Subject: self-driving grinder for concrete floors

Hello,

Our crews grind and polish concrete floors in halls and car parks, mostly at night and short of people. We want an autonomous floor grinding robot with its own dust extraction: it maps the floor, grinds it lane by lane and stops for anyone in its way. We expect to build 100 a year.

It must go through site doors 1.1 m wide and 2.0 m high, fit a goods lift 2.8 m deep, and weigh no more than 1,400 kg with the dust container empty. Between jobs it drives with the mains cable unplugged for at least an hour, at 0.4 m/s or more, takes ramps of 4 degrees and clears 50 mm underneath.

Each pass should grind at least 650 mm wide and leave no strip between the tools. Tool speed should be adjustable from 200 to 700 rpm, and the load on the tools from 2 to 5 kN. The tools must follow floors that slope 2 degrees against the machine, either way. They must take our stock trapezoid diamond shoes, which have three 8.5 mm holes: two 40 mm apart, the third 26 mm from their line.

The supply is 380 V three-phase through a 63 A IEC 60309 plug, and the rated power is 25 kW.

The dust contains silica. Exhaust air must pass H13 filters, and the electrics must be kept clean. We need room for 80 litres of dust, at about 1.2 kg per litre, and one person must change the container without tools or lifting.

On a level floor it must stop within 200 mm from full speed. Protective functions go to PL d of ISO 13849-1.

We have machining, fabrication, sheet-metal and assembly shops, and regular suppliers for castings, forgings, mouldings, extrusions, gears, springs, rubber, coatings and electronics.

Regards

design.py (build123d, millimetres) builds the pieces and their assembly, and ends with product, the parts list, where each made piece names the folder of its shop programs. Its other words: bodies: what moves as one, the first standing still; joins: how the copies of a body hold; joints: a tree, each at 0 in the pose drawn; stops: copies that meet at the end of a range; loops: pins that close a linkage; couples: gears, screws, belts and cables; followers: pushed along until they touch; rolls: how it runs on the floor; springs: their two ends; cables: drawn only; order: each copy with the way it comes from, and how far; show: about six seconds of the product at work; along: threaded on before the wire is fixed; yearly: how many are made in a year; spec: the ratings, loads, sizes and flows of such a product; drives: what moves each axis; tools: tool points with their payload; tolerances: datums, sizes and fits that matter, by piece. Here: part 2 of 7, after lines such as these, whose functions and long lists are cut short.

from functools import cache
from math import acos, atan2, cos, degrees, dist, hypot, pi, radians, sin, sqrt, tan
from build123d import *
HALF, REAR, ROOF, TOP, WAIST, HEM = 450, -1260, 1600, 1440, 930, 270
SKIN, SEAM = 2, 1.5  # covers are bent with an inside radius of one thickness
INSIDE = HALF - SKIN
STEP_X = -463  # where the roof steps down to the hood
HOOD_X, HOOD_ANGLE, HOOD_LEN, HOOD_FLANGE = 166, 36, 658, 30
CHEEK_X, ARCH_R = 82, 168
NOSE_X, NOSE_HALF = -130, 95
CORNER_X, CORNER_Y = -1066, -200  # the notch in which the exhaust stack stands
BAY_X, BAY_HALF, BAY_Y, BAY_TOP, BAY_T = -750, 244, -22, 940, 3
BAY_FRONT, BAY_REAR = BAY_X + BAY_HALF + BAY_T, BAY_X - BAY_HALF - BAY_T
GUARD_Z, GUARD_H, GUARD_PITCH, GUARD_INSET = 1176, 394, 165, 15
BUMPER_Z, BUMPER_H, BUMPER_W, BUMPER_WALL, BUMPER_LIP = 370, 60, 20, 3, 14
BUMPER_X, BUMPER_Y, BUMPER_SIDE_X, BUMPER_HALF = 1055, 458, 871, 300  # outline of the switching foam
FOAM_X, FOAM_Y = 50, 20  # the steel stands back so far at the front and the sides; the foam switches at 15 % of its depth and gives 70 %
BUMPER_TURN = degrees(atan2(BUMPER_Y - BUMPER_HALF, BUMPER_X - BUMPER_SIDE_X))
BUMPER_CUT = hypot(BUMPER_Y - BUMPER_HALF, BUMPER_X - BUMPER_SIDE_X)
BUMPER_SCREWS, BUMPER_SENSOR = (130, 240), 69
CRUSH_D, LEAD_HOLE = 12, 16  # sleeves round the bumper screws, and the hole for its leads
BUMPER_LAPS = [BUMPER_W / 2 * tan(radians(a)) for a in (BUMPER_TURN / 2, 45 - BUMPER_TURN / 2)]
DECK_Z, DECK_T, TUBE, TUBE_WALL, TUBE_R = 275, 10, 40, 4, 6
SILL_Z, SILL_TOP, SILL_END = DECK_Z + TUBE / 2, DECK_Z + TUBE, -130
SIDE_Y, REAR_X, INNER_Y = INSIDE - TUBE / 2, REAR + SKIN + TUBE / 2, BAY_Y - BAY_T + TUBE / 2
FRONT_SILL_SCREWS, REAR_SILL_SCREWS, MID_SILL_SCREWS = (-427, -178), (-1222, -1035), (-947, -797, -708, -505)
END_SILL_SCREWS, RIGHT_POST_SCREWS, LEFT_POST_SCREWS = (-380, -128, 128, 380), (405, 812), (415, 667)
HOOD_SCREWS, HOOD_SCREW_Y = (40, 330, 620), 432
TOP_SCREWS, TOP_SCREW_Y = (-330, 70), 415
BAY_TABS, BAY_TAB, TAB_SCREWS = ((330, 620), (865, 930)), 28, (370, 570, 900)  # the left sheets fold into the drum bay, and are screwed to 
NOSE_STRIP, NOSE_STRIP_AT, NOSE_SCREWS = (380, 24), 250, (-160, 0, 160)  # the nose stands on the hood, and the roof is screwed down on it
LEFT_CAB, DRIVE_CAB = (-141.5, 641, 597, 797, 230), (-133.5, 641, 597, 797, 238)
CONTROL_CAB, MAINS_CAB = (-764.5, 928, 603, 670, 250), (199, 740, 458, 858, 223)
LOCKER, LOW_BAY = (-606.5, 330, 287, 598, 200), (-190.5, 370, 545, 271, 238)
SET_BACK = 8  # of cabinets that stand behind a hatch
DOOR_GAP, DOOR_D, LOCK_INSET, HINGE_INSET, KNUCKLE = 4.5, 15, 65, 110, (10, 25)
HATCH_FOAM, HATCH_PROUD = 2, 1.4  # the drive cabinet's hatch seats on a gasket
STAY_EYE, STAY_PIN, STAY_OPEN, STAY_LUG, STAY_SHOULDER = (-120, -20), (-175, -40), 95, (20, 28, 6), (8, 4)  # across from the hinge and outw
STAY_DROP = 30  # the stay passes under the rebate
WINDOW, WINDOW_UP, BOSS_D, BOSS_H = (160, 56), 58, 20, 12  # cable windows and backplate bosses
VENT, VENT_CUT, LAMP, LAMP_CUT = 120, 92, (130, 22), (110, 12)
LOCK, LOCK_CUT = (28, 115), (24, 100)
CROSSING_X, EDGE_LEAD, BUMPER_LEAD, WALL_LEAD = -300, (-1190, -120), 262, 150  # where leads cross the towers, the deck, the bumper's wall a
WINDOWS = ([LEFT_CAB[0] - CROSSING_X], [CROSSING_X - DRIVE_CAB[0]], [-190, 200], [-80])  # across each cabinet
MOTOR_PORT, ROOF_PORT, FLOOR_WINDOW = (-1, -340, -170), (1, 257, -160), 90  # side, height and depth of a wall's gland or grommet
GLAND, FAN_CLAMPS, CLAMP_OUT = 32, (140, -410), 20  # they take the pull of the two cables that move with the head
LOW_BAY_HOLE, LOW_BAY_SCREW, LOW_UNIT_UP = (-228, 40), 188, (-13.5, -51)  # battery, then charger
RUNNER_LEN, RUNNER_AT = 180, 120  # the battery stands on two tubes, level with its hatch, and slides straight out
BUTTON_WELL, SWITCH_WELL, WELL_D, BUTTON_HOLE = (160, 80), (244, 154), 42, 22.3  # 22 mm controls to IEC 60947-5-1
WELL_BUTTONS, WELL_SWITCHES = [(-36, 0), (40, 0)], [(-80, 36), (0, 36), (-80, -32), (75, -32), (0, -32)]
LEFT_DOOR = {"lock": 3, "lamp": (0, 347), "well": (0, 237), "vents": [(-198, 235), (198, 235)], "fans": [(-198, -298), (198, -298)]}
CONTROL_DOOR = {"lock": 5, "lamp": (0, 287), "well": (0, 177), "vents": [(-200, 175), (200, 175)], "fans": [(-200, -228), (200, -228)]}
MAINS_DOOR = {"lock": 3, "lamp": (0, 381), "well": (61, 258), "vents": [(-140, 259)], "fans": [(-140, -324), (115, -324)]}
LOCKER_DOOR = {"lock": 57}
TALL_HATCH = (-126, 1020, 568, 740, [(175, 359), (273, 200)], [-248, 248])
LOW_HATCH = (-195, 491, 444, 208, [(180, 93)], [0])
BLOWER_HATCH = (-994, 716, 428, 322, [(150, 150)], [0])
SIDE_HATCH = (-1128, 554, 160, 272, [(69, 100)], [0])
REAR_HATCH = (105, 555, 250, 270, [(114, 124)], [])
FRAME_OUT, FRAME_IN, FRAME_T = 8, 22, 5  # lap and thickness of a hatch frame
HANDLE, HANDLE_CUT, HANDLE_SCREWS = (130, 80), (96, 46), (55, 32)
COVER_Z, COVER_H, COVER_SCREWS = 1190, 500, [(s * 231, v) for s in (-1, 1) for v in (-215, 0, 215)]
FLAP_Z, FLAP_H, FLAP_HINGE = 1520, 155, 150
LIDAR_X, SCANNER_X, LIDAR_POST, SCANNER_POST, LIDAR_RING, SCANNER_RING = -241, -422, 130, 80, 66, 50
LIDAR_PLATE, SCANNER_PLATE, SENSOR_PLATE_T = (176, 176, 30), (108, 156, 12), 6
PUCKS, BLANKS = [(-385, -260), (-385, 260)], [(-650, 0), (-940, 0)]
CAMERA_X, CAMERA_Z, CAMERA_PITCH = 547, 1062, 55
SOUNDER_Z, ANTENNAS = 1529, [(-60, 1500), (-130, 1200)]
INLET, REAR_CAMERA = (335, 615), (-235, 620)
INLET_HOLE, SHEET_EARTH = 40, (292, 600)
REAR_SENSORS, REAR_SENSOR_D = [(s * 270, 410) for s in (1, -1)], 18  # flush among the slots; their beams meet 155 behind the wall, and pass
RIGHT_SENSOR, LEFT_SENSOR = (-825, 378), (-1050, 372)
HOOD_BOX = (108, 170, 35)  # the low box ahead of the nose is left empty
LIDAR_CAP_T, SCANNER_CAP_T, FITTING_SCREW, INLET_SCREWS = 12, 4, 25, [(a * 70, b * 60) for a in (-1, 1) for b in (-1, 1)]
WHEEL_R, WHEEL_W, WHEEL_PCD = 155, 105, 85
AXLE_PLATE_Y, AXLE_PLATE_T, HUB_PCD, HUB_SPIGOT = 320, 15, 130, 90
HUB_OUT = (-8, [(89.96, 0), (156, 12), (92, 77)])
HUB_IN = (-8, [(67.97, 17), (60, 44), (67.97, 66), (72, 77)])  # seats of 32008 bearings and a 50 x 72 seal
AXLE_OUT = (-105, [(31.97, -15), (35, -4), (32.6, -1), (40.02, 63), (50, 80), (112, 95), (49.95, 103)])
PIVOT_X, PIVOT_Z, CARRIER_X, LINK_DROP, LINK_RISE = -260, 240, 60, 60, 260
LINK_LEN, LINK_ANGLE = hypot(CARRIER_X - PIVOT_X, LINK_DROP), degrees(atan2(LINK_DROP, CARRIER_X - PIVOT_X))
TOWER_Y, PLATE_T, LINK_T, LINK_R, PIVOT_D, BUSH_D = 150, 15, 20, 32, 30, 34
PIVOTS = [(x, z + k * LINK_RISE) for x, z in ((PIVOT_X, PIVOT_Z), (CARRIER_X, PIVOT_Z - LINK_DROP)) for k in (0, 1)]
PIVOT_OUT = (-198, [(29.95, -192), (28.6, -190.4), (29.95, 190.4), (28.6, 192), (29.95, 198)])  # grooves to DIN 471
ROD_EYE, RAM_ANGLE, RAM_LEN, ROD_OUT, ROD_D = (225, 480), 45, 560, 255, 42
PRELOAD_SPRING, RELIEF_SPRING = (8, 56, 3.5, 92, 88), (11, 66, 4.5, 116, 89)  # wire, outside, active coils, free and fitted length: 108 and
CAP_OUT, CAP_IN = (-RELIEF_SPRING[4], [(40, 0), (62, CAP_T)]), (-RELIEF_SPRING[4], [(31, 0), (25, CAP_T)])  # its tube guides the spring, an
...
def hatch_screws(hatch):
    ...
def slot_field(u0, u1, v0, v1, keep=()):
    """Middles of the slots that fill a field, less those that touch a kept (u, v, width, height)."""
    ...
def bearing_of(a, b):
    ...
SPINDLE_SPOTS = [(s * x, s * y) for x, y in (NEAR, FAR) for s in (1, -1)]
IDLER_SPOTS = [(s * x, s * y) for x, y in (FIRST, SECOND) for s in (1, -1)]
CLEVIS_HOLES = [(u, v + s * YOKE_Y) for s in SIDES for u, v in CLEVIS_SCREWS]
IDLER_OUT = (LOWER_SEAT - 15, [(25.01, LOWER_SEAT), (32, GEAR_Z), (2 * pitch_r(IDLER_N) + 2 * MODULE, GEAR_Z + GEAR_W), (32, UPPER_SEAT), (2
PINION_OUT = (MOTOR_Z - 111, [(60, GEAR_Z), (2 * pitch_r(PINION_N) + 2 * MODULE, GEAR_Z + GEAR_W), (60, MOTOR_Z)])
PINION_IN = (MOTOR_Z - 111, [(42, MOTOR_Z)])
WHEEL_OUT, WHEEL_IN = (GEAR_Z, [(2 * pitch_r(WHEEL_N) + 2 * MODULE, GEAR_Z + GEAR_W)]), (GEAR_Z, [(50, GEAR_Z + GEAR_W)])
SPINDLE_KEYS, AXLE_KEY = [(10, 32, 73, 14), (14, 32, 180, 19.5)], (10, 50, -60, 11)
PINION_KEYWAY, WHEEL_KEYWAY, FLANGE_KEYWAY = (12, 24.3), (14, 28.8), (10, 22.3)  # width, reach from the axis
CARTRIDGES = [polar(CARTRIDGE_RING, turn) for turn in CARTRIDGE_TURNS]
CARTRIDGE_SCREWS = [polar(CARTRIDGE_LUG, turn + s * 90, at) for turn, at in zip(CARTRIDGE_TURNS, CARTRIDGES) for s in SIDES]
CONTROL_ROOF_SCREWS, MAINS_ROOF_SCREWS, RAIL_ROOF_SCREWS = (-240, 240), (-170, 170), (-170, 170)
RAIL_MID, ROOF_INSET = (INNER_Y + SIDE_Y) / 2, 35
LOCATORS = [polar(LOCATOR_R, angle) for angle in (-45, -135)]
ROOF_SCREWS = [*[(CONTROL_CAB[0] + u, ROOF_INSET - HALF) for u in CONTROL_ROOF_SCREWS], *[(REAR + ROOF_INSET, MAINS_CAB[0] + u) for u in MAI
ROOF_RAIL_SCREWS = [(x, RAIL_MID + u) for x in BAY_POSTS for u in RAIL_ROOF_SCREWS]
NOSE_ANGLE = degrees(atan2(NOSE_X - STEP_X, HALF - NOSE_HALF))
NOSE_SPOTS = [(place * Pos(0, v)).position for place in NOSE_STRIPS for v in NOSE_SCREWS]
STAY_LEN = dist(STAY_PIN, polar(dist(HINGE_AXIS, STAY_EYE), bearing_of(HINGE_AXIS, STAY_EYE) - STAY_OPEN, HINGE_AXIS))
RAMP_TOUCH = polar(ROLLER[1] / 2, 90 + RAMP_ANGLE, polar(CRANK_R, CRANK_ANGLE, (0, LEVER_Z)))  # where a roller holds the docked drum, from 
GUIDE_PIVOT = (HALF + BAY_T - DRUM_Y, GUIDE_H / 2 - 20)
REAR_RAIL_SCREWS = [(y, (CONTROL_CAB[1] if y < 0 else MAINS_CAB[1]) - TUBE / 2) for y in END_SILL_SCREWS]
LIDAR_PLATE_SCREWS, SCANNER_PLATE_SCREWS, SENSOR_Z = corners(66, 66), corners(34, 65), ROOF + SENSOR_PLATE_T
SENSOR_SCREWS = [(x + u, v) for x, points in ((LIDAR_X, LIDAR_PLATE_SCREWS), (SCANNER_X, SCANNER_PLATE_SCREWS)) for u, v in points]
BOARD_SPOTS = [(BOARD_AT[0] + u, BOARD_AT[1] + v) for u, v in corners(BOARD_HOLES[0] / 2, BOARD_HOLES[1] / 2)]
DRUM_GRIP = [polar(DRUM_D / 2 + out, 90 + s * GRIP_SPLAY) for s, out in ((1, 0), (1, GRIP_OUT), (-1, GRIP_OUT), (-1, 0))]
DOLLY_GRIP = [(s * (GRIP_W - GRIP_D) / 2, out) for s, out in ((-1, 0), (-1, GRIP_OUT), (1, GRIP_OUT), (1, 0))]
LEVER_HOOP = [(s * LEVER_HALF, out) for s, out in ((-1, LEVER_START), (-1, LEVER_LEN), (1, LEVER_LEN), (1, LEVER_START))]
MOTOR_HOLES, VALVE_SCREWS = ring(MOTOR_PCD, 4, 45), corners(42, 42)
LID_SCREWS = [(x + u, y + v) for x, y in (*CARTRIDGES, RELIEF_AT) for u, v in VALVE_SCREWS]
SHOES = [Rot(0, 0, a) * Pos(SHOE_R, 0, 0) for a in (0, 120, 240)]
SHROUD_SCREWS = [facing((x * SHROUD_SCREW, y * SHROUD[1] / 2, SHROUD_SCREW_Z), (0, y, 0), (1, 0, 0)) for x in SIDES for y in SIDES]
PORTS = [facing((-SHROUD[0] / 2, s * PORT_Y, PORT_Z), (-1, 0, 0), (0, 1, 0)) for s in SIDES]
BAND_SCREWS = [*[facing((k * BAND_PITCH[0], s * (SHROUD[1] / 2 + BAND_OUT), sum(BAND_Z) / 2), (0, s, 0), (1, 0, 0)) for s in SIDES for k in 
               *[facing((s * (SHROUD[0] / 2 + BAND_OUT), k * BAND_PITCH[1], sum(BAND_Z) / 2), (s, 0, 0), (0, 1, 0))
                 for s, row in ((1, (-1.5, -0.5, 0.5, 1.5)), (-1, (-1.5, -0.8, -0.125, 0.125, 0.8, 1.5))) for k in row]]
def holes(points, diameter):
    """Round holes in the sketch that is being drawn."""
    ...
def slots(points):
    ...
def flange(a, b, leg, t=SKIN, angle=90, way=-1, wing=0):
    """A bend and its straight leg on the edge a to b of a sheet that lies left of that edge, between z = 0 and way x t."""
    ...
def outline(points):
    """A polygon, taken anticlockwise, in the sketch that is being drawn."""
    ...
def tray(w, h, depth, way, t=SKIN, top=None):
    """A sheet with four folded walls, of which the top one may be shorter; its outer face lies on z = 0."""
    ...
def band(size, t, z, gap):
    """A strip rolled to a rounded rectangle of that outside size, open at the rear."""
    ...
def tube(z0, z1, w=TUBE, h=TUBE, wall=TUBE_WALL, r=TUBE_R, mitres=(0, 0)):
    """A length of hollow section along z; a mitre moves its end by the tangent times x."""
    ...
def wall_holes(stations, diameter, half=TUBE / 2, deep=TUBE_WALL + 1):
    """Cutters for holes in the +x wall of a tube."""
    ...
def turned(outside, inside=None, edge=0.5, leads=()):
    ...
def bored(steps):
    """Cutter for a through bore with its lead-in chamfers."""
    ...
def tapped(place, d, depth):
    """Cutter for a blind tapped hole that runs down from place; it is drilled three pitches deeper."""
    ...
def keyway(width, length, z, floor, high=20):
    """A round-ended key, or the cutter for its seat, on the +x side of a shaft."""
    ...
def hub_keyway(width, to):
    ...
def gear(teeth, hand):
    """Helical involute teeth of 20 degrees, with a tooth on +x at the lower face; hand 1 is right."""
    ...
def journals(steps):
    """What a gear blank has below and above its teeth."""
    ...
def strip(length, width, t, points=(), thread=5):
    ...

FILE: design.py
def make_corner_wall():
    u0, u1 = MAINS_CAB[2] / 2 - MAINS_CAB[0], -CORNER_Y - 2 * SKIN
    with BuildPart() as wall:
        with BuildSketch():
            outline([(u0, WAIST), (u1, WAIST), (u1, ROOF - SKIN), (u0, ROOF - SKIN)])
            add(holes([(-y, z) for y, z in ANTENNAS], 12.5), mode=CUT)
        extrude(amount=-SKIN)
        add(flange((u1, WAIST), (u1, ROOF - SKIN), CORNER_X - REAR - 2 * SKIN))
    return wall.part


# ======== Cabinets and doors ========
def cabinet(size, windows=(), top_screws=(), inset=ROOF_INSET, port=None, port_d=WINDOW[1]):
    """A folded box that opens toward +z, with its rim on z = 0."""
    w, h, depth = size[2:]
    with BuildPart() as box:
        add(Pos(0, 0, -depth) * tray(w, h, depth, 1))
        for u in windows:
            with BuildSketch(Plane(window_of(size, u))):
                SlotOverall(*WINDOW)
            extrude(amount=SKIN, mode=CUT)
        if port:
            with Locations(side_port(size, *port)):
                Cylinder(port_d / 2, SKIN, align=UP, mode=CUT)
        for u in top_screws:
            with Locations(facing((u, h / 2, -inset), (0, 1, 0), (1, 0, 0))):
                Cylinder(CLINCH[5] / 2, SKIN, align=DOWN, mode=CUT)
    return box.part


def cooler_window(sheet):
    """The sheet, less the cut-out for the inverter's heat sink."""
    with BuildPart() as part:
        add(sheet)
        with BuildSketch():
            with Locations(LEFT_PLATE["units"][0][1:]):
                RectangleRounded(COOLER[0] + 6, COOLER[1] + 6, 3)
        extrude(amount=-LEFT_CAB[4], mode=CUT)
    return part.part


def make_inverter_cabinet():
    return cooler_window(cabinet(LEFT_CAB, WINDOWS[0], [LEFT_CAB[0] - x for x in TOP_SCREWS], HALF - TOP_SCREW_Y, MOTOR_PORT, GLAND + 0.5))


def make_drive_cabinet():
    return cabinet(DRIVE_CAB, WINDOWS[1], [x - DRIVE_CAB[0] for x in TOP_SCREWS], HALF - TOP_SCREW_Y - SET_BACK)


def make_control_cabinet():
    return cabinet(CONTROL_CAB, WINDOWS[2], CONTROL_ROOF_SCREWS, port=ROOF_PORT)


def make_mains_cabinet():
    return cabinet(MAINS_CAB, WINDOWS[3], MAINS_ROOF_SCREWS)


def make_locker():
    return cabinet(LOCKER)


def low_bay(way, unit_up):
    """The floor of the cabinet above is its ceiling; way is 1 on the right wall and -1 on the left."""
    _, _, w, h, depth = LOW_BAY
    with BuildPart() as bay:
        add(Pos(0, 0, -depth) * tray(w, h, depth, 1, top=40))
        with BuildSketch(Plane.XY.offset(-depth)):
            add(holes([(s * LOW_BAY_SCREW, unit_up) for s in SIDES], CLINCH[5]) + holes([(way * u, v) for u, v in (LOW_BAY_HOLE, (PIVOT_X - LOW_BAY[0], 0))], WINDOW[1]))
        extrude(amount=SKIN, mode=CUT)
    return bay.part


def make_battery_bay():
    return low_bay(1, LOW_UNIT_UP[0])


def make_battery_runner():
    return tube(0, RUNNER_LEN)


def make_charger_bay():
    with BuildPart() as bay:
        add(low_bay(-1, LOW_UNIT_UP[1]))
        with Locations(*[side_port(LOW_BAY, s, *BAY_VENT) for s in SIDES]):
            Box(VENT_CUT, VENT_CUT, SKIN, align=UP, mode=CUT)
    return bay.part


def make_plate_boss():
    with BuildPart() as boss:
        add(turned((0, [(BOSS_D, BOSS_H)])))
        Hole(3)
    return boss.part


def make_stay_boss():
    with BuildPart() as boss:
        add(turned((0, [(BOSS_D, STAY_DROP)])))
        add(tapped(FLIP, 6, 12), mode=CUT)
    return boss.part


def backplate(size, layout, more=()):
    with BuildPart() as plate:
        with BuildSketch():
            with Locations((0, 45)):
                RectangleRounded(size[2] - 60, size[3] - 130, 5)
            add(holes(boss_spots(size), CLEAR[6]) + holes(plate_screws(layout), CLINCH[5]) + holes(more, CLINCH[3]), mode=CUT)
        extrude(amount=-SKIN)
    return plate.part


def make_inverter_backplate():
    return cooler_window(backplate(LEFT_CAB, LEFT_PLATE))


def make_drive_backplate():
    return backplate(DRIVE_CAB, DRIVE_PLATE)


def make_control_backplate():
    return backplate(CONTROL_CAB, CONTROL_PLATE, BOARD_SPOTS)


def make_mains_backplate():
    return backplate(MAINS_CAB, MAINS_PLATE)


def door(size, fittings, well=BUTTON_WELL):
    with BuildPart() as leaf:
        add(tray(size[2] - 2 * DOOR_GAP, size[3] - 2 * DOOR_GAP, DOOR_D, -1))
        with BuildSketch():
            with Locations((LOCK_INSET - size[2] / 2, fittings["lock"])):
                Rectangle(*LOCK_CUT)
            if "lamp" in fittings:
                with Locations(fittings["lamp"]):
                    Rectangle(*LAMP_CUT)
                with Locations(fittings["well"]):
                    RectangleRounded(*well, 3)
                with Locations(*fittings["vents"], *fittings["fans"]):
                    Rectangle(VENT_CUT, VENT_CUT)
        extrude(amount=-SKIN, mode=CUT)
    return leaf.part


def make_inverter_door():
    return door(LEFT_CAB, LEFT_DOOR)


def make_control_door():
    return door(CONTROL_CAB, CONTROL_DOOR)


def make_mains_door():
    return door(MAINS_CAB, MAINS_DOOR, SWITCH_WELL)


def make_locker_door():
    return door(LOCKER, LOCKER_DOOR)


def make_stay_lug():
    w, reach, t = STAY_LUG
    return strip(reach, w, t, [(0, STAY_EYE[1] + SKIN + reach / 2)], 6)


def make_door_stay():
    bore, shut = STAY_SHOULDER[0] + 0.4, dist(STAY_EYE, STAY_PIN) - 4
    with BuildPart() as stay:
        with BuildSketch():
            SlotCenterPoint((STAY_LEN / 2, 0), (STAY_LEN, 0), 22)
            Circle(bore / 2, mode=CUT)
            SlotCenterPoint(((shut + STAY_LEN - 0.2) / 2, 0), (shut, 0), bore, mode=CUT)
        extrude(amount=3)
    return stay.part


def well(size, buttons):
    with BuildPart() as pan:
        add(tray(size[0] + 6, size[1] + 6, WELL_D, 1))
        with Locations(*buttons):
            Hole(BUTTON_HOLE / 2)
    return pan.part


def make_button_well():
    return well(BUTTON_WELL, WELL_BUTTONS)


def make_switch_well():
    return well(SWITCH_WELL, WELL_SWITCHES)


# ======== Covers ========
def opening(hatch, way=1):
    return Pos(way * hatch[0], hatch[1]) * Face.make_rect(hatch[2] + 2 * SEAM, hatch[3] + 2 * SEAM)


def cheek(way, back, hatches):
    """A front side sheet; way is 1 on the right wall and -1 on the left, and back closes its outline."""
    arch = [(-sqrt(ARCH_R**2 - (HEM - WHEEL_R) ** 2), HEM), (0, WHEEL_R + ARCH_R), (CHEEK_X, WHEEL_R + sqrt(ARCH_R**2 - CHEEK_X**2))]
    edge = [slope(HOOD_LEN - 20, 3 * SKIN), slope(22, 3 * SKIN)]
    rim = [arch[2], (CHEEK_X, BUMPER_Z + BUMPER_H), slope(HOOD_LEN, SKIN + 0.2), slope(HOOD_LEN - 17, SKIN + 0.2), slope(HOOD_LEN - 17, 3 * SKIN + 1), slope(HOOD_LEN - 20, 3 * SKIN + 1),
           *edge, slope(22, 3 * SKIN + 1), slope(19, 3 * SKIN + 1), slope(19, SKIN + 0.2), slope(1, SKIN + 0.2), *back, arch[0]]
    turn = lambda points: [(way * x, z) for x, z in points]
    with BuildPart() as sheet:
        with BuildSketch():
            with BuildLine():
                Polyline(*turn(rim))
                ThreePointArc(*turn(arch))
            make_face()
            add([opening(hatch, way) for hatch in hatches], mode=CUT)
            add(holes(turn([(x, SILL_Z) for x in FRONT_SILL_SCREWS]), CLEAR[8]), mode=CUT)
            add(holes(turn([(CAMERA_X, CAMERA_Z + s * CAMERA_PITCH / 2) for s in SIDES]), CLEAR[5]), mode=CUT)
        extrude(amount=SKIN, dir=(0, 0, -1))
        add(flange(*turn(edge)[::way], HOOD_FLANGE - 2 * SKIN))
        for along in HOOD_SCREWS:
            x, z = slope(along, SKIN)
            with Locations(facing((way * x, z, HOOD_SCREW_Y - HALF), (way * sin(radians(HOOD_ANGLE)), cos(radians(HOOD_ANGLE)), 0), (0, 0, 1))):
                Cylinder(CLINCH[5] / 2, SKIN, align=DOWN, mode=CUT)
    return sheet.part


def bay_tabs(sheet, edge, way):
    """A left sheet with its tabs; edge is the x of its side at the drum bay, and way is 1 where the bay lies ahead of it."""
    root = -edge - way * (BAY_T - SKIN)
    with BuildPart() as part:
        add(sheet)
        for z0, z1 in BAY_TABS:
            with BuildSketch():
                outline([(-edge, z0), (root, z0), (root, z1), (-edge, z1)])
            extrude(amount=-SKIN)
            add(flange(*[(root, z0), (root, z1)][::-way], BAY_TAB))
        with Locations(*[facing((root - way * SKIN, z, SIDE_Y - HALF), (-way, 0, 0), (0, 1, 0)) for z in TAB_SCREWS]):
            Cylinder(CLEAR[5] / 2, SKIN, align=UP, mode=CUT)
    return part.part


def make_right_cheek():
    return cheek(1, [(STEP_X + 1, TOP - SKIN - 0.2), (STEP_X + 1, HEM)], [TALL_HATCH, LOW_HATCH])


def make_left_cheek():
    x0, x1, z = LEFT_CAB[0] - LEFT_CAB[2] / 2 - 1, LEFT_CAB[0] + LEFT_CAB[2] / 2 + 1, TOP - SKIN - 0.2
    sheet = cheek(-1, [(x1, z), (x1, LEFT_CAB[1] - 1), (x0, LEFT_CAB[1] - 1), (x0, z), (STEP_X, z), (STEP_X, ROOF - SKIN), (BAY_FRONT, ROOF - SKIN), (BAY_FRONT, HEM)], [LOW_HATCH])
    return bay_tabs(sheet, BAY_FRONT, -1)


def make_right_rear_sheet():
    x, z = LOCKER[0] - LOCKER[2] / 2 - 1, CONTROL_CAB[1] - 1
    with BuildPart() as sheet:
        with BuildSketch():
            outline([(REAR, HEM), (STEP_X, HEM), (STEP_X, LOCKER[1] - 1), (x, LOCKER[1] - 1), (x, z), (REAR, z)])
            add(opening(BLOWER_HATCH), mode=CUT)
            add(slots(slot_field(-1205, -785, 335, 535, [(*RIGHT_SENSOR, 60, 70)])), mode=CUT)
            add(holes([(x, SILL_Z) for x in REAR_SILL_SCREWS + MID_SILL_SCREWS], CLEAR[8]) + holes([(REAR_X, z) for z in RIGHT_POST_SCREWS], CLEAR[6]) + holes([RIGHT_SENSOR], 9), mode=CUT)
        extrude(amount=-SKIN)
    return sheet.part


def make_left_rear_sheet():
    u, z = -REAR - 2 * SKIN, MAINS_CAB[1] + 1
    with BuildPart() as sheet:
        with BuildSketch():
            outline([(-BAY_REAR, HEM), (-REAR, HEM), (-REAR, z - 3), (u - 1, z - 3), (u - 1, z), (u, z), (u, ROOF - SKIN), (-BAY_REAR, ROOF - SKIN)])
            add(opening(SIDE_HATCH, -1), mode=CUT)
            add(holes([(-x, SILL_Z) for x in REAR_SILL_SCREWS], CLEAR[8]) + holes([(-REAR_X, z) for z in LEFT_POST_SCREWS], CLEAR[6]) + holes([(-LEFT_SENSOR[0], LEFT_SENSOR[1])], 9), mode=CUT)
        extrude(amount=-SKIN)
        add(flange((u, z), (u, ROOF - SKIN), HALF - MAINS_CAB[0] - MAINS_CAB[2] / 2 - 2 * SKIN - 1))
    return bay_tabs(sheet.part, BAY_REAR, 1)


def make_rear_sheet():
    u, low, high, half = MAINS_CAB[2] / 2 - MAINS_CAB[0] + 1, MAINS_CAB[1] - 1, CONTROL_CAB[1], INSIDE - 0.5
    inlet, camera = (-INLET[0], INLET[1]), (-REAR_CAMERA[0], REAR_CAMERA[1])
    keep = [(-REAR_HATCH[0], REAR_HATCH[1], REAR_HATCH[2] + 24, REAR_HATCH[3] + 24), (*inlet, 190, 170), (*camera, 80, 95), *[(-y, z, 30, 30) for y, z in REAR_SENSORS]]
    with BuildPart() as sheet:
        with BuildSketch():
            outline([(-half, DECK_Z + 0.5), (half, DECK_Z + 0.5), (half, high), (u, high), (u, low), (-half, low)])
            add(opening(REAR_HATCH, -1), mode=CUT)
            add(slots(slot_field(76, 404, 330, 880, keep) + slot_field(-404, 24, 330, 535, keep)), mode=CUT)
            add(holes([(-y, SILL_Z) for y in END_SILL_SCREWS], CLEAR[8]) + holes([(-y, z) for y, z in REAR_RAIL_SCREWS], CLEAR[5]), mode=CUT)
            add(holes([(inlet[0] + a, inlet[1] + b) for a, b in INLET_SCREWS] + [(camera[0], camera[1] + s * FITTING_SCREW) for s in SIDES], CLEAR[5]), mode=CUT)
            add(holes([inlet], INLET_HOLE) + holes([camera], 14) + holes([(-y, z) for y, z in REAR_SENSORS], REAR_SENSOR_D + 0.4), mode=CUT)
        extrude(amount=-SKIN)
    return sheet.part


def make_stack_guard():
    u0, u1, v = REAR + 2 * SKIN, CORNER_X - 1, GUARD_H / 2
    screws = [k * GUARD_PITCH for k in (-1, 0, 1)]
    with BuildPart() as guard:
        with BuildSketch():
            outline([(u0, -v), (u1, -v), (u1, v), (u0, v)])
            add(slots(slot_field(u0 + 12, u1 - 35, 20 - v, v - 20)) + holes([(CORNER_X - GUARD_INSET, z) for z in screws], CLEAR[5]), mode=CUT)
        extrude(amount=-SKIN)
        add(flange((u0, v), (u0, -v), HALF + CORNER_Y - 2 * SKIN - 1))
        with BuildSketch(Plane((REAR, 0, -HALF), (0, 0, 1), (-1, 0, 0))):
            add(slots(slot_field(35 - CORNER_Y, HALF - 20, 20 - v, v - 20)) + holes([(GUARD_INSET - CORNER_Y, z) for z in screws], CLEAR[5]))
        extrude(amount=-SKIN, mode=CUT)
    return guard.part


def make_hood():
    set_back = 2 * SKIN * tan(radians(HOOD_ANGLE / 2))
    with BuildPart() as hood:
        with BuildSketch():
            outline([(STEP_X + 1 - HOOD_X, -HALF), (-set_back, -HALF), (-set_back, HALF), (STEP_X + 1 - HOOD_X, HALF)])
            add(holes([(x - HOOD_X, s * TOP_SCREW_Y) for x in TOP_SCREWS for s in SIDES], CLEAR[5]), mode=CUT)
        extrude(amount=-SKIN)
        add(flange((-set_back, -HALF), (-set_back, HALF), HOOD_LEN - set_back, angle=HOOD_ANGLE))
        with Locations(*spots([Rot(0, HOOD_ANGLE, 0)], [(along, s * HOOD_SCREW_Y) for along in HOOD_SCREWS for s in SIDES])):
            Cylinder(CLEAR[5] / 2, SKIN, align=DOWN, mode=CUT)
    return hood.part


def make_hood_box():
    return tray(*HOOD_BOX, -1)


def make_roof():
    with BuildPart() as roof:
        with BuildSketch():
            outline([(REAR, HALF), (STEP_X, HALF), (NOSE_X, NOSE_HALF), (NOSE_X, -NOSE_HALF), (STEP_X, -HALF), (CORNER_X, -HALF), (CORNER_X, CORNER_Y), (REAR, CORNER_Y)])
            add(holes(ROOF_SCREWS + ROOF_RAIL_SCREWS + [(x, s * FITTING_SCREW) for x in (LIDAR_X, SCANNER_X) for s in SIDES], CLEAR[5]) + holes(SENSOR_SCREWS, CLINCH[5]), mode=CUT)
            add(holes([(p.X, p.Y) for p in NOSE_SPOTS], CLEAR[5]), mode=CUT)
            add(holes([(LIDAR_X, 0), (SCANNER_X, 0)], 20) + holes(PUCKS, 12.5) + holes(BLANKS, 60), mode=CUT)
        extrude(amount=-SKIN)
    return roof.part


def make_nose():
    u, v0, v1 = NOSE_HALF - 2 * SKIN * tan(radians(NOSE_ANGLE / 2)), TOP - SOUNDER_Z, ROOF - SKIN - SOUNDER_Z
    leg = hypot(NOSE_X - STEP_X, HALF - NOSE_HALF) - 6
    with BuildPart() as nose:
        with BuildSketch():
            outline([(-u, v0), (u, v0), (u, v1), (-u, v1)])
            add(holes([(0, s * FITTING_SCREW) for s in SIDES], CLEAR[5]) + holes([(0, 0)], 14), mode=CUT)
        extrude(amount=-SKIN)
        add(flange((u, v0), (u, v1), leg, angle=NOSE_ANGLE))
        add(flange((-u, v1), (-u, v0), leg, angle=NOSE_ANGLE))
    return nose.part


def make_nose_strip():
    return strip(*NOSE_STRIP, FRAME_T, [(0, v) for v in NOSE_SCREWS])


def sensor_plate(size, screws, posts):
    with BuildPart() as plate:
        with BuildSketch():
            RectangleRounded(*size)
            add(holes([*screws, *[(0, s * FITTING_SCREW) for s in SIDES]], CLEAR[5]) + holes(posts, 5) + holes([(0, 0)], 20.5), mode=CUT)
        extrude(amount=SENSOR_PLATE_T)
    return plate.part


def make_lidar_plate():
    return sensor_plate(LIDAR_PLATE, LIDAR_PLATE_SCREWS, ring(2 * LIDAR_RING, 3, 180))


def make_scanner_plate():
    return sensor_plate(SCANNER_PLATE, SCANNER_PLATE_SCREWS, ring(2 * SCANNER_RING, 4, 45))


def sensor_cap(diameter, t, posts):
    with BuildPart() as cap:
        with BuildSketch():
            Circle(diameter / 2)
            add(holes(posts, CLEAR[5]), mode=CUT)
        extrude(amount=t)
    return cap.part


def make_lidar_cap():
    return sensor_cap(152, LIDAR_CAP_T, ring(2 * LIDAR_RING, 3, 180))


def make_scanner_cap():
    return sensor_cap(116, SCANNER_CAP_T, ring(2 * SCANNER_RING, 4, 45))


def handle_cuts(heights):
    return [face for v in heights for face in [Pos(0, v) * Face.make_rect(*HANDLE_CUT), *holes([(a, v + b) for a, b in corners(*HANDLE_SCREWS)], CLINCH[4])]]


def hatch(size, vents=()):
    with BuildPart() as panel:
        with BuildSketch():
            RectangleRounded(size[2], size[3], 2)
            add(holes(hatch_screws(size), CLEAR[5]) + handle_cuts(size[5]) + slots(vents), mode=CUT)
        extrude(amount=-SKIN)
    return panel.part


def hatch_frame(size, box=None):
    """With a box, the frame covers that cabinet's mouth."""
    with BuildPart() as frame:
        with BuildSketch():
            with Locations((box[0] - size[0], box[1] + box[3] / 2 - size[1]) if box else (0, 0)):
                Rectangle(*((box[2], box[3] - 1) if box else (size[2] + 2 * FRAME_OUT, size[3] + 2 * FRAME_OUT)))
            RectangleRounded(size[2] - 2 * FRAME_IN + 4, size[3] - 2 * FRAME_IN + 4, 4, mode=CUT)
            add(holes(hatch_screws(size), 5), mode=CUT)
        extrude(amount=-FRAME_T)
    return frame.part


def make_tall_hatch():
    return hatch(TALL_HATCH)


def make_low_hatch():
    return hatch(LOW_HATCH)


def make_blower_hatch():
    return hatch(BLOWER_HATCH, slot_field(-190, 190, -136, 136, [(0, 0, HANDLE[0] + 8, HANDLE[1] + 8)]))


def make_side_hatch():
    return hatch(SIDE_HATCH)


def make_rear_hatch():
    return hatch(REAR_HATCH, slot_field(-103, 103, -110, -20))


def make_tall_hatch_frame():
    return hatch_frame(TALL_HATCH, DRIVE_CAB)


def make_hatch_gasket():
    with BuildPart() as gasket:
        with BuildSketch():
            RectangleRounded(*TALL_HATCH[2:4], 2)
            RectangleRounded(*(side - 2 * FRAME_IN + 4 for side in TALL_HATCH[2:4]), 4, mode=CUT)
            add(holes(hatch_screws(TALL_HATCH), CLEAR[6]), mode=CUT)
        extrude(amount=HATCH_FOAM)
    return gasket.part


def make_low_hatch_frame():
    return hatch_frame(LOW_HATCH)


def make_blower_hatch_frame():
    return hatch_frame(BLOWER_HATCH)


def make_side_hatch_frame():
    return hatch_frame(SIDE_HATCH)


def make_rear_hatch_frame():
    return hatch_frame(REAR_HATCH)


def make_filter_cover():
    return strip(COVER_H, 2 * BAY_HALF + 4, SKIN, COVER_SCREWS, CLEAR[6])


def make_top_flap():
    with BuildPart() as flap:
        with BuildSketch():
            RectangleRounded(2 * BAY_HALF + 2, FLAP_H, 2)
            add(handle_cuts([0]), mode=CUT)
        extrude(amount=-SKIN)
    return flap.part


# ======== Bumper ========
def bumper_tube(z0, z1, mitres, sensor=(), screws=(), lead=()):
    with BuildPart() as bar:
        add(tube(z0, z1, BUMPER_W, BUMPER_H, BUMPER_WALL, 4, mitres))
        for hole in wall_holes(sensor, 9, BUMPER_W / 2):
            add(hole, mode=CUT)
        for hole in wall_holes(lead, LEAD_HOLE, BUMPER_W / 2):
            add(Rot(0, 0, 180) * hole, mode=CUT)
        for z in screws:
            with Locations(Location((0, 0, z), (90, 0, 0))):
                Hole(CRUSH_D / 2 + 0.1)
    return bar.part


def make_bumper_side():
    return bumper_tube(CHEEK_X + 6, BUMPER_SIDE_X - FOAM_X - BUMPER_LAPS[0], (0, BUMPER_TURN / 2), screws=BUMPER_SCREWS, lead=[BUMPER_LEAD])


def make_bumper_sleeve():
    return pipe(CRUSH_D, (CRUSH_D - CLEAR[8]) / 2, BUMPER_H)


def make_bumper_corner():
    return bumper_tube(BUMPER_LAPS[0], BUMPER_CUT - BUMPER_LAPS[1], (-BUMPER_TURN / 2, 45 - BUMPER_TURN / 2), [BUMPER_SENSOR])


def make_bumper_front():
    half = BUMPER_HALF - FOAM_Y - BUMPER_LAPS[1]
    return bumper_tube(-half, half, (BUMPER_TURN / 2 - 45, 45 - BUMPER_TURN / 2), [0])


# ======== Travel ========
def make_wheel_hub():
    with BuildPart() as hub:
        add(turned(HUB_OUT, HUB_IN))
        with Locations(*ring(HUB_PCD, 4, 45)):
            Hole(CLEAR[10] / 2)
    return hub.part

def make_stub_axle():
    with BuildPart() as axle:
        add(turned(AXLE_OUT))
        add(keyway(*AXLE_KEY), mode=CUT)
        with Locations(*ring(WHEEL_PCD, 6)):
            Hole(5)
    return axle.part


# ======== Lift ========
def make_link():
    with BuildPart() as link:
        with BuildSketch():
            with Locations((LINK_LEN / 2, 0)):
                SlotCenterToCenter(LINK_LEN, 2 * LINK_R)
            add(holes([(0, 0), (LINK_LEN, 0)], BUSH_D), mode=CUT)
        extrude(amount=LINK_T)
    return link.part


def make_pivot_shaft():
    return turned(PIVOT_OUT)


def make_cylinder_pin():
    return turned(RAM_PIN_OUT)


def make_release_pin():
    with BuildPart() as pin:
        add(turned(RELEASE_OUT))
        with Locations(Location((0, 0, COTTER_AT), (0, 90, 0))):
            Hole(2.1)
    return pin.part


def make_pin_flag():
    foot = CLEVIS_Z + 20.3 - TRUNNION_Z
    with BuildPart() as flag:
        with BuildSketch():  # its foot lies on the clevis and keeps the pin from turning; the eye is the grip
            outline([(-28, foot), (28, foot), (28, 58), (-28, 58)])
            fillet(vertices(), 6)
            add(holes([(0, 0)], 25.2), mode=CUT)
            with Locations((0, 36)):
                SlotOverall(36, 22, mode=CUT)
        extrude(amount=FLAG_T)
    return flag.part


def make_carrier_side():
    nose, front = YOKE_TOP + (TOWER_Y + PLATE_T) * tan(radians(FLOAT)), CARRIER_WEBS[1] + PLATE_T
    low, high = PIVOTS[2][1] - 35, PIVOTS[3][1] + 38
    with BuildPart() as side:
        with BuildSketch():  # the nose stops the yoke's roll
            outline([(CARRIER_X - 35, low), (CARRIER_X + 35, low), (140, 312), (front, 312), (front, nose), (front + 25, nose), (front + 25, nose + 28), (CARRIER_X + 40, high), (CARRIER_X - 35, high)])
            add(holes(PIVOTS[2:], PIVOT_D), mode=CUT)
        extrude(amount=PLATE_T)
    return side.part


def web(half, low, high, bore):
    with BuildPart() as plate:
        with BuildSketch():
            outline([(-half, low - ROLL_Z), (half, low - ROLL_Z), (half, high - ROLL_Z), (-half, high - ROLL_Z)])
            Circle(bore / 2, mode=CUT)
        extrude(amount=PLATE_T)
    return plate.part


def make_carrier_web():
    return web(TOWER_Y, 322, CARRIER_TOP + 4, 80.2)


def make_carrier_top():
    return strip(2 * TOWER_Y, CARRIER_WEBS[1] + PLATE_T - CARRIER_WEBS[0], 10)


def make_roll_sleeve():
    return turned(SLEEVE_OUT, SLEEVE_IN)


def eye(foot, radius, bore, t):
    """A lug: a bored boss at the origin, tangent to the two ends of its foot."""
    ends = [(p, bearing_of((0, 0), p) + s * degrees(acos(radius / hypot(*p)))) for p, s in zip(foot, (-1, 1))]
    with BuildPart() as lug:
        with BuildSketch():
            with BuildLine():
                Polyline(polar(radius, ends[0][1]), *foot, polar(radius, ends[1][1]))
                ThreePointArc(polar(radius, ends[1][1]), (0, radius), polar(radius, ends[0][1]))
            make_face()
            Circle(bore / 2, mode=CUT)
        extrude(amount=t, dir=(0, 0, 1))
    return lug.part


def make_rod_lug():
    foot = CARRIER_TOP + 14 - ROD_EYE[1]
    return eye([(CARRIER_WEBS[0] + 10 - ROD_EYE[0], foot), (12, foot)], 28, 20, PLATE_T)


def make_plunger():
    return turned(PLUNGER_OUT)


def make_plunger_eye():
    return eye([(-27, -35), (27, -35)], 24, 20, 20)


def make_plunger_guide():
    return turned(GUIDE_OUT, GUIDE_IN)


def coil_spring(wire, outside, coils, free, fitted):
    with BuildPart() as spring:
        Cylinder(outside / 2, fitted, align=UP)
        Hole(outside / 2 - wire)
    return spring.part


def make_preload_spring():
    return coil_spring(*PRELOAD_SPRING)


def make_relief_spring():
    return coil_spring(*RELIEF_SPRING)


def make_spring_cap():
    return turned(CAP_OUT, CAP_IN)


def make_yoke_arm():
    back, foot, top = YOKE_WEBS[0] - 8 - HEAD_X, CLEVIS_Z + 22 - TRUNNION_Z, YOKE_TOP - TRUNNION_Z
    under = YOKE_BOTTOM - TRUNNION_Z
    with BuildPart() as arm:
        with BuildSketch():  # the foot rocks on the clevis and stops the head's pitch
            outline([(back, under), (-65, under), (-FOOT_HALF, foot), (FOOT_HALF, foot), (FOOT_HALF, top - 20), (FOOT_HALF - 20, top), (back, top)])
            Circle(14, mode=CUT)
        extrude(amount=YOKE_T)
        add(tapped(facing((BUFFER_X - HEAD_X, under, YOKE_T / 2), (0, -1, 0), (1, 0, 0)), 8, 16), mode=CUT)
    return arm.part


def make_yoke_web():
    return web(YOKE_Y - YOKE_T / 2, YOKE_BOTTOM, YOKE_TOP, 50.3)


def make_roll_shaft():
    with BuildPart() as shaft:
        add(turned(ROLL_OUT))
        add(tapped(Pos(0, 0, ROLL_OUT[0]) * FLIP, 16, 30), mode=CUT)
    return shaft.part


def make_end_washer():
    return turned(WASHER_OUT, WASHER_IN)


# ======== Grinding head ========
def boss(diameter, z_tip, z_root):
    """A cast boss with draft, of that diameter at its tip."""
    way = 1 if z_tip > z_root else -1
    return Solid.make_cone(diameter / 2 + abs(z_tip - z_root) * tan(radians(2)), diameter / 2, abs(z_tip - z_root), Plane((0, 0, z_root), z_dir=(0, 0, way)))


def root_edges(part, z):
    """Where bosses and pads meet the plane face at z."""
    plane = part.faces().filter_by(Plane.XY).filter_by(lambda f: abs(f.center().Z - z) < 0.01).sort_by(SortBy.AREA)[-1]
    return [e for wire in plane.inner_wires() for e in wire.edges()], plane.outer_wire().edges()


def bearing_seat(bores, lead=0):
    """Cutter for a chamfered seat and the room behind it, from z = 0 upward; lead chamfers the room too."""
    (ring_d, depth), (room, deep) = bores
    seat, mouth = ring_d + SEAT_PLAY, [(room / 2 + lead, depth)] * bool(lead)
    with BuildPart() as cutter:
        with BuildSketch(Plane.XZ):
            outline([(0, 0), (seat / 2 + SEAT_EDGE, 0), (seat / 2, SEAT_EDGE), (seat / 2, depth), *mouth, (room / 2, depth + lead), (room / 2, deep), (0, deep)])
        revolve(axis=Axis.Z)
    return cutter.part


def cored_seat(diameter, depth):
    """The sand that hollows a blind bearing seat, from z = 0 upward, with draft and stock for boring."""
    with BuildPart() as sand:
        with BuildSketch():
            Circle(diameter / 2 - CORE_STOCK)
        extrude(amount=depth - CAST_STOCK, taper=2)
        fillet(sand.edges().group_by(Axis.Z)[-1], CORE_R)
    return sand.part


def gear_case_casting():
    """The gear case before it is bored."""
    with BuildPart() as case:
        with BuildSketch(Plane.XY.offset(CASE_RIM)):
            RectangleRounded(*CASE)
        extrude(amount=CASE_RIM - CASE_BOTTOM, dir=(0, 0, -1), taper=DRAFT)
        with BuildSketch(Plane.XY.offset(CASE_RIM)):
            RectangleRounded(*(size - 2 * CASE_WALL for size in CASE[:2]), CASE[2] - CASE_WALL)
        extrude(amount=CASE_RIM - CASE_FLOOR, dir=(0, 0, -1), taper=DRAFT, mode=CUT)
        for points, diameter in ((SPINDLE_SPOTS, 112), (IDLER_SPOTS, 76)):
            with Locations(*points):
                add(boss(diameter, LOWER_SEAT, CASE_FLOOR))
        with Locations(*SPINDLE_SPOTS):
            add(boss(90, SEAL_Z, CASE_BOTTOM))
        with Locations(*DRAINS):
            add(boss(40, SEAL_Z, CASE_BOTTOM))
        inner, outer = root_edges(case.part, CASE_FLOOR)
        fillet([*inner, *outer, *root_edges(case.part, CASE_BOTTOM)[0]], 5)
    return case.part


def make_gear_case():
    with BuildPart() as case:
        add(gear_case_casting())
        for points, bores, lead in ((SPINDLE_SPOTS, CASE_SPINDLE_BORES, SEAT_EDGE), (IDLER_SPOTS, CASE_IDLER_BORES, 0)):
            with Locations(*[Pos(*p, LOWER_SEAT) * FLIP for p in points]):
                add(bearing_seat(bores, lead), mode=CUT)
        with Locations(*[(*p, SEAL_Z) for p in SPINDLE_SPOTS]):
            Cylinder(SPINDLE_HOLE / 2, SEAL_LIP, align=UP, mode=CUT)
        add([tapped(Pos(*p, CASE_RIM), 8, 16) for p in COVER_BOLTS], mode=CUT)
        with Locations(*[(*p, CASE_RIM) for p in DOWELS]):
            Cylinder(4, 16, align=DOWN, mode=CUT)
        with Locations(*[(*p, CASE_FLOOR) for p in DRAINS]):
            Cylinder(8, CASE_FLOOR - SEAL_Z, align=DOWN, mode=CUT)
        add([tapped(place * Pos(0, 0, -SHROUD_SPACER - SKIN), 6, 14) for place in SHROUD_SCREWS], mode=CUT)
    return case.part


def gear_cover_casting(stock=0):
    """The cover before it is bored; stock stands on the pads and under the rim."""
    with BuildPart() as cover:
        with BuildSketch(Plane.XY.offset(CASE_RIM)):
            RectangleRounded(*CASE)
        extrude(amount=CASE_TOP - CASE_RIM, taper=2)
        add(boss(MOTOR_FLANGE + 6 - 2 * stock * tan(radians(2)), MOTOR_Z + stock, CASE_TOP))
        for s in SIDES:
            with BuildSketch(Plane((0, s * YOKE_Y, CASE_TOP))):
                RectangleRounded(CLEVIS[0] + 12, CLEVIS[1] + 12, 12)
            extrude(amount=CLEVIS_Z + stock - CASE_TOP, taper=2)
        for points, diameter in ((SPINDLE_SPOTS, 106), (IDLER_SPOTS, 76)):
            with Locations(*points):
                add(boss(diameter, UPPER_SEAT, CASE_RIM))
        fillet(root_edges(cover.part, CASE_RIM)[0] + root_edges(cover.part, CASE_TOP)[0], 4)
        if stock:
            with BuildSketch(Plane.XY.offset(CASE_RIM)):
                RectangleRounded(*CASE)
                RectangleRounded(CASE[0] - 2 * RIM_W, CASE[1] - 2 * RIM_W, CASE[2] - RIM_W, mode=CUT)
            extrude(amount=stock, dir=(0, 0, -1), taper=5)
            fillet(root_edges(cover.part, CASE_RIM)[1], 2.5)
    return cover.part


def make_gear_cover():
    with BuildPart() as cover:
        add(gear_cover_casting())
        with Locations((0, 0, MOTOR_Z)):
            Cylinder(MOTOR_SPIGOT / 2, SPIGOT_DEPTH, align=DOWN, mode=CUT)
            Cylinder(PINION_HOLE / 2, MOTOR_Z - CASE_RIM, align=DOWN, mode=CUT)
        for points, bores in ((SPINDLE_SPOTS, COVER_SPINDLE_BORES), (IDLER_SPOTS, COVER_IDLER_BORES)):
            with Locations(*[(*p, UPPER_SEAT) for p in points]):
                add(bearing_seat(bores), mode=CUT)
        for points, diameter in ((MOTOR_HOLES + [FILLER], 16), (CLEVIS_HOLES, 10), (DOWELS[:1] + JACKS, 8), (COVER_BOLTS, CLEAR[8])):
            with Locations(*points):
                Hole(diameter / 2, 300)
        with BuildSketch(Plane((*DOWELS[1], CASE_RIM))):
            SlotOverall(DOWEL_SLOT, 8)
        extrude(amount=CASE_TOP - CASE_RIM, mode=CUT)
        with Locations(*[(*p, CASE_TOP - COUNTERBORE[1]) for p in COVER_BOLTS]):
            Cylinder(COUNTERBORE[0] / 2, 10, align=UP, mode=CUT)
    return cover.part


def make_pinion():
    with BuildPart() as pinion:
        add(gear(PINION_N, 1))
        add(journals(PINION_OUT))
        add(bored(PINION_IN), mode=CUT)
        add(hub_keyway(*PINION_KEYWAY), mode=CUT)
    return pinion.part


def idler(hand):
    with BuildPart() as shaft:
        add(gear(IDLER_N, hand))
        add(journals(IDLER_OUT))
    return shaft.part


def make_first_idler():
    return idler(-1)


def make_second_idler():
    return idler(1)


def spindle_wheel(hand):
    with BuildPart() as wheel:
        add(gear(WHEEL_N, hand))
        add(bored(WHEEL_IN), mode=CUT)
        add(hub_keyway(*WHEEL_KEYWAY), mode=CUT)
        with Locations(*ring(116, 6, 30)):
            Hole(12.5, 300)
    return wheel.part


def make_near_gear():
    return spindle_wheel(1)


def make_far_gear():
    return spindle_wheel(-1)


def make_spindle():
    with BuildPart() as spindle:
        add(turned(SPINDLE_OUT, leads=SEAL_LEAD))
        add([keyway(*key, high=10) for key in SPINDLE_KEYS], mode=CUT)
        add(tapped(Pos(0, 0, SPINDLE_OUT[0]) * FLIP, 16, 30), mode=CUT)
    return spindle.part


def make_disc_flange():
    with BuildPart() as hub:
        add(turned(FLANGE_OUT, FLANGE_IN))
        add(hub_keyway(*FLANGE_KEYWAY), mode=CUT)
        with Locations(*ring(PAD_PCD, 3)):
            Hole(PAD_PILOT / 2, 300)
    return hub.part


def make_tool_disc():
    with BuildPart() as disc:
        with BuildSketch():
            Circle(DISC_D / 2)
            Circle(35, mode=CUT)
            add(holes(ring(PAD_PCD, 3, 60), PAD_PILOT), mode=CUT)
            for points, diameter in ((SHOE_PINS, SHOE_PIN[0]), ([MAGNET_AT], SHOE_MAGNET)):
                add(holes([(p.position.X, p.position.Y) for p in spots(SHOES, points)], diameter), mode=CUT)
            with PolarLocations(SHOE_R - 5, 3, 60):  # dust slots
                SlotOverall(44, 14, mode=CUT)
        extrude(amount=DISC_T)
    return disc.part


def make_clevis_base():
    with BuildPart() as base:
        with BuildSketch():
            RectangleRounded(*CLEVIS, 8)
            add(holes(CLEVIS_SCREWS, CLEAR[10]), mode=CUT)
        extrude(amount=20)
    return base.part


def make_clevis_ear():
    foot = CLEVIS_Z + 20 - TRUNNION_Z
    return eye([(-34, foot), (34, foot)], 27, 25, PLATE_T)


def make_shroud():
    with BuildPart() as shroud:
        add(band(SHROUD, SKIN, SHROUD_Z, 0.5))
        with BuildSketch(Plane.XZ):
            with Locations(*[(s * SHROUD_SCREW, SHROUD_SCREW_Z - TOOL_WEAR / 2) for s in SIDES]):
                SlotCenterToCenter(TOOL_WEAR, CLEAR[6], rotation=90)
        extrude(amount=SHROUD[1], both=True, mode=CUT)
        for places, diameter in ((PORTS, HOSE_D - 4), (spots(BAND_SCREWS, [(0, 0)], -BAND_OUT), CLINCH[5])):
            with Locations(*places):
                Cylinder(diameter / 2, SKIN, align=DOWN, mode=CUT)
    return shroud.part


def wrapped_band(stand_off, t, z):
    with BuildPart() as wrap:
        add(band((SHROUD[0] + 2 * stand_off, SHROUD[1] + 2 * stand_off, SHROUD[2] + stand_off), t, z, 1))
        with Locations(*BAND_SCREWS):
            Cylinder(CLEAR[5] / 2, 20, mode=CUT)
    return wrap.part


def make_skirt():
    return wrapped_band(SKIRT_T, SKIRT_T, SKIRT_Z)


def make_skirt_band():
    return wrapped_band(BAND_OUT, SKIN, BAND_Z)


def pipe(diameter, wall, length):
    with BuildPart() as length_of_pipe:
        Cylinder(diameter / 2, length, align=UP)
        Hole(diameter / 2 - wall)
    return length_of_pipe.part


def make_shroud_port():
    return pipe(HOSE_D, 2, SPIGOT_LEN)


# ======== Dust system ========
def bay_wall(inlets):
    y = HALF + BAY_T
    with BuildPart() as wall:
        with BuildSketch():
            outline([(BAY_Y - BAY_T, DECK_Z), (INSIDE - 2, DECK_Z), (INSIDE - 2, ROOF - SKIN), (BAY_Y - BAY_T, ROOF - SKIN)])
            add(holes([(y - u, LEVER_Z + GUIDE_PIVOT[1]) for u, _ in GUIDE_SCREWS], CLINCH[6]) + holes([(DRUM_Y, LEVER_Z)], 12.4) + holes(inlets, HOSE_D + 0.4), mode=CUT)
            add(holes([(SIDE_Y, z) for z in TAB_SCREWS], CLEAR[5]), mode=CUT)
        extrude(amount=BAY_T)
    return wall.part


def make_bay_front_wall():
    return bay_wall([(y, INLET_Z) for y in INLET_BENDS])


def make_bay_rear_wall():
    return bay_wall([])


def make_bay_back_wall():
    with BuildPart() as wall:
        with BuildSketch():
            outline([(-BAY_HALF, DECK_Z), (BAY_HALF, DECK_Z), (BAY_HALF, ROOF - 12), (-BAY_HALF, ROOF - 12)])
            add(holes([(0, OUTLET_Z)], MAIN_D + 0.4) + holes([(WALL_LEAD, FLAP_Z)], LEAD_HOLE) + holes([DRUM_SWITCH], SWITCH_THREAD), mode=CUT)
        extrude(amount=BAY_T)
    return wall.part


def chamber_plate(cuts):
    with BuildPart() as plate:
        with BuildSketch():
            outline([(-BAY_HALF, BAY_Y - DRUM_Y), (BAY_HALF, BAY_Y - DRUM_Y), (BAY_HALF, CHAMBER_Y - DRUM_Y), (-BAY_HALF, CHAMBER_Y - DRUM_Y)])
            add(cuts, mode=CUT)
        extrude(amount=CHAMBER_T)
    return plate.part


def make_chamber_floor():
    return chamber_plate(holes([(0, 0)], THROAT) + holes(LOCATORS, 13))


def make_filter_plate():
    return chamber_plate(holes(CARTRIDGES, VALVE_BORE) + holes(CARTRIDGE_SCREWS, 6) + holes([PROBE_AT], PROBE_THREAD + 2))


def make_chamber_lid():
    return chamber_plate(holes(CARTRIDGES, VALVE_D + 2) + holes([RELIEF_AT], RELIEF_BORE) + holes(LID_SCREWS, 6) + holes([VACUUM_AT], 10) + holes([PROBE_AT], PROBE_THREAD))


def make_hopper_plate():
    half = HOPPER_LEG / sqrt(2)
    with BuildPart() as plate:
        with BuildSketch():
            outline([(-half, 0), (half, 0), (0, half / cos(radians(HOPPER_ANGLE)))])
        extrude(amount=BAY_T)
    return plate.part


def make_probe_tube():
    return pipe(*PROBE_TUBE, LID_Z - SHEET_Z - CHAMBER_T)


def cover_frame(t, hole):
    """The lower opening's corners follow the hopper plates, which are welded to the frame."""
    u, low, slant = BAY_HALF - 26, BAY_TOP + 26 - COVER_Z, tan(radians(HOPPER_ANGLE)) / sqrt(2)
    foot, high = BAY_HALF - HOPPER_LEG + 5, SHEET_Z - 8 - COVER_Z
    side = [(foot, low), (u, low + (u - foot) * slant), (u, high)]
    with BuildPart() as frame:
        with BuildSketch():
            Rectangle(2 * BAY_HALF, COVER_H)
            with BuildSketch(mode=CUT) as mouth:
                outline(side + [(-x, z) for x, z in side[::-1]])
                fillet(mouth.vertices(), 10)
            with Locations((0, (SHEET_Z + CHAMBER_T + LID_Z - 12) / 2 - COVER_Z)):
                RectangleRounded(2 * u, LID_Z - SHEET_Z - CHAMBER_T - 28, 10, mode=CUT)
            add(holes(COVER_SCREWS, hole), mode=CUT)
        extrude(amount=-t)
    return frame.part


def make_cover_frame():
    return cover_frame(4, RIVET_NUT[6][0])


def make_cover_gasket():
    return cover_frame(COVER_FOAM, 14)


def make_chamber_rib():
    return strip(*RIB)


def annulus(outside, inside, t, cuts=()):
    with BuildPart() as flat:
        with BuildSketch():
            Circle(outside / 2)
            add([*holes([(0, 0)], inside), *cuts], mode=CUT)
        extrude(amount=t)
    return flat.part


def make_drum_gasket():
    return annulus(DRUM_D + 20, THROAT, BAY_TOP - DRUM_TOP)


def make_drum_rim():
    with BuildPart() as rim:
        with BuildSketch():
            Circle(DRUM_D / 2 + 8)
            Rectangle(2 * RIM_HALF, 2 * DRUM_D, mode=Mode.INTERSECT)
            RectangleRounded(RIM_BACK, DRUM_Y - BAY_Y - 1, 10, align=(Align.CENTER, Align.MAX))
            add(holes([(0, 0)], THROAT + 4) + holes(LOCATORS, LOCATOR_HOLE), mode=CUT)
        extrude(amount=3)
    return rim.part


def make_drum_locator():
    return turned(LOCATOR_OUT, edge=2)


def make_drum_shell():
    return pipe(DRUM_D, DRUM_T, DRUM_TOP - DRUM_Z)


def make_drum_bottom():
    with BuildPart() as bottom:
        Cylinder(DRUM_D / 2, 3, align=DOWN)
    return bottom.part


def make_drum_ledge():
    with BuildPart() as ledge:
        with BuildSketch():
            outline([(DRUM_D / 2 - 30, -80), (DRUM_D / 2 + 12, -80), (DRUM_D / 2 + 12, 20), (DRUM_D / 2 - 30, 20)])
            Circle(DRUM_D / 2, mode=CUT)
        extrude(amount=4)
    return ledge.part


def make_drum_ramp():
    under_side = [(y, RAMP_TOUCH[1] - LEDGE_Z + (y - RAMP_TOUCH[0]) * tan(radians(RAMP_ANGLE))) for y in RAMP_SPAN]
    with BuildPart() as ramp:
        with BuildSketch():
            outline([*under_side, (RAMP_SPAN[1], 0), (RAMP_SPAN[0], 0)])
        extrude(amount=ROLLER[2])
    return ramp.part


def make_drum_bead():
    with BuildPart() as bead:
        with BuildSketch(Plane.XZ):
            with Locations(((DRUM_D + BEAD_D) / 2, 0)):
                Circle(BEAD_D / 2)
        revolve(axis=Axis.Z, revolution_arc=BEAD_ARC)
    return bead.part


def make_dolly():
    with BuildPart() as dolly:
        add(tray(*DOLLY, DRUM_Z - 3 - DOLLY_Z, 1))
        with GridLocations(*DOLLY_CASTORS, 2, 2):
            Hole(CLEAR[10] / 2)
        with Locations(*[facing((s * DOLLY[0] / 2, DOLLY_VENT[0], DOLLY_VENT[1]), (s, 0, 0), (0, 1, 0)) for s in SIDES]):
            Cylinder(CLEAR[8] / 2, SKIN, align=DOWN, mode=CUT)
    return dolly.part


def bent(points, bend, diameter, wall=None):
    """Rod or tube, bent in one plane through these corners."""
    with BuildPart() as bow:
        with BuildLine() as path:
            FilletPolyline(*points, radius=bend)
        with BuildSketch(Plane(Vector(points[0]), z_dir=Vector(points[1]) - Vector(points[0]))):
            Circle(diameter / 2)
            if wall:
                Circle(diameter / 2 - wall, mode=CUT)
        sweep(path=path.wire())
    return bow.part


def make_drum_grip():
    return bent(DRUM_GRIP, GRIP_BEND, GRIP_D)


def make_dolly_grip():
    return bent(DOLLY_GRIP, GRIP_BEND, GRIP_D)


def make_lever_hoop():
    return bent(LEVER_HOOP, LEVER_BEND, LEVER_D, 2)


def make_lever_crank():
    pin, arm = polar(CRANK_R, CRANK_ANGLE), polar(110, LEVER_ANGLE)
    with BuildPart() as crank:
        with BuildSketch():
            for end in (pin, arm):
                SlotCenterPoint((end[0] / 2, end[1] / 2), end, 34)
            add(holes([(0, 0)], 10.3) + holes([pin], CRANK_PIN + 0.2), mode=CUT)
        extrude(amount=CRANK_T)
    return crank.part
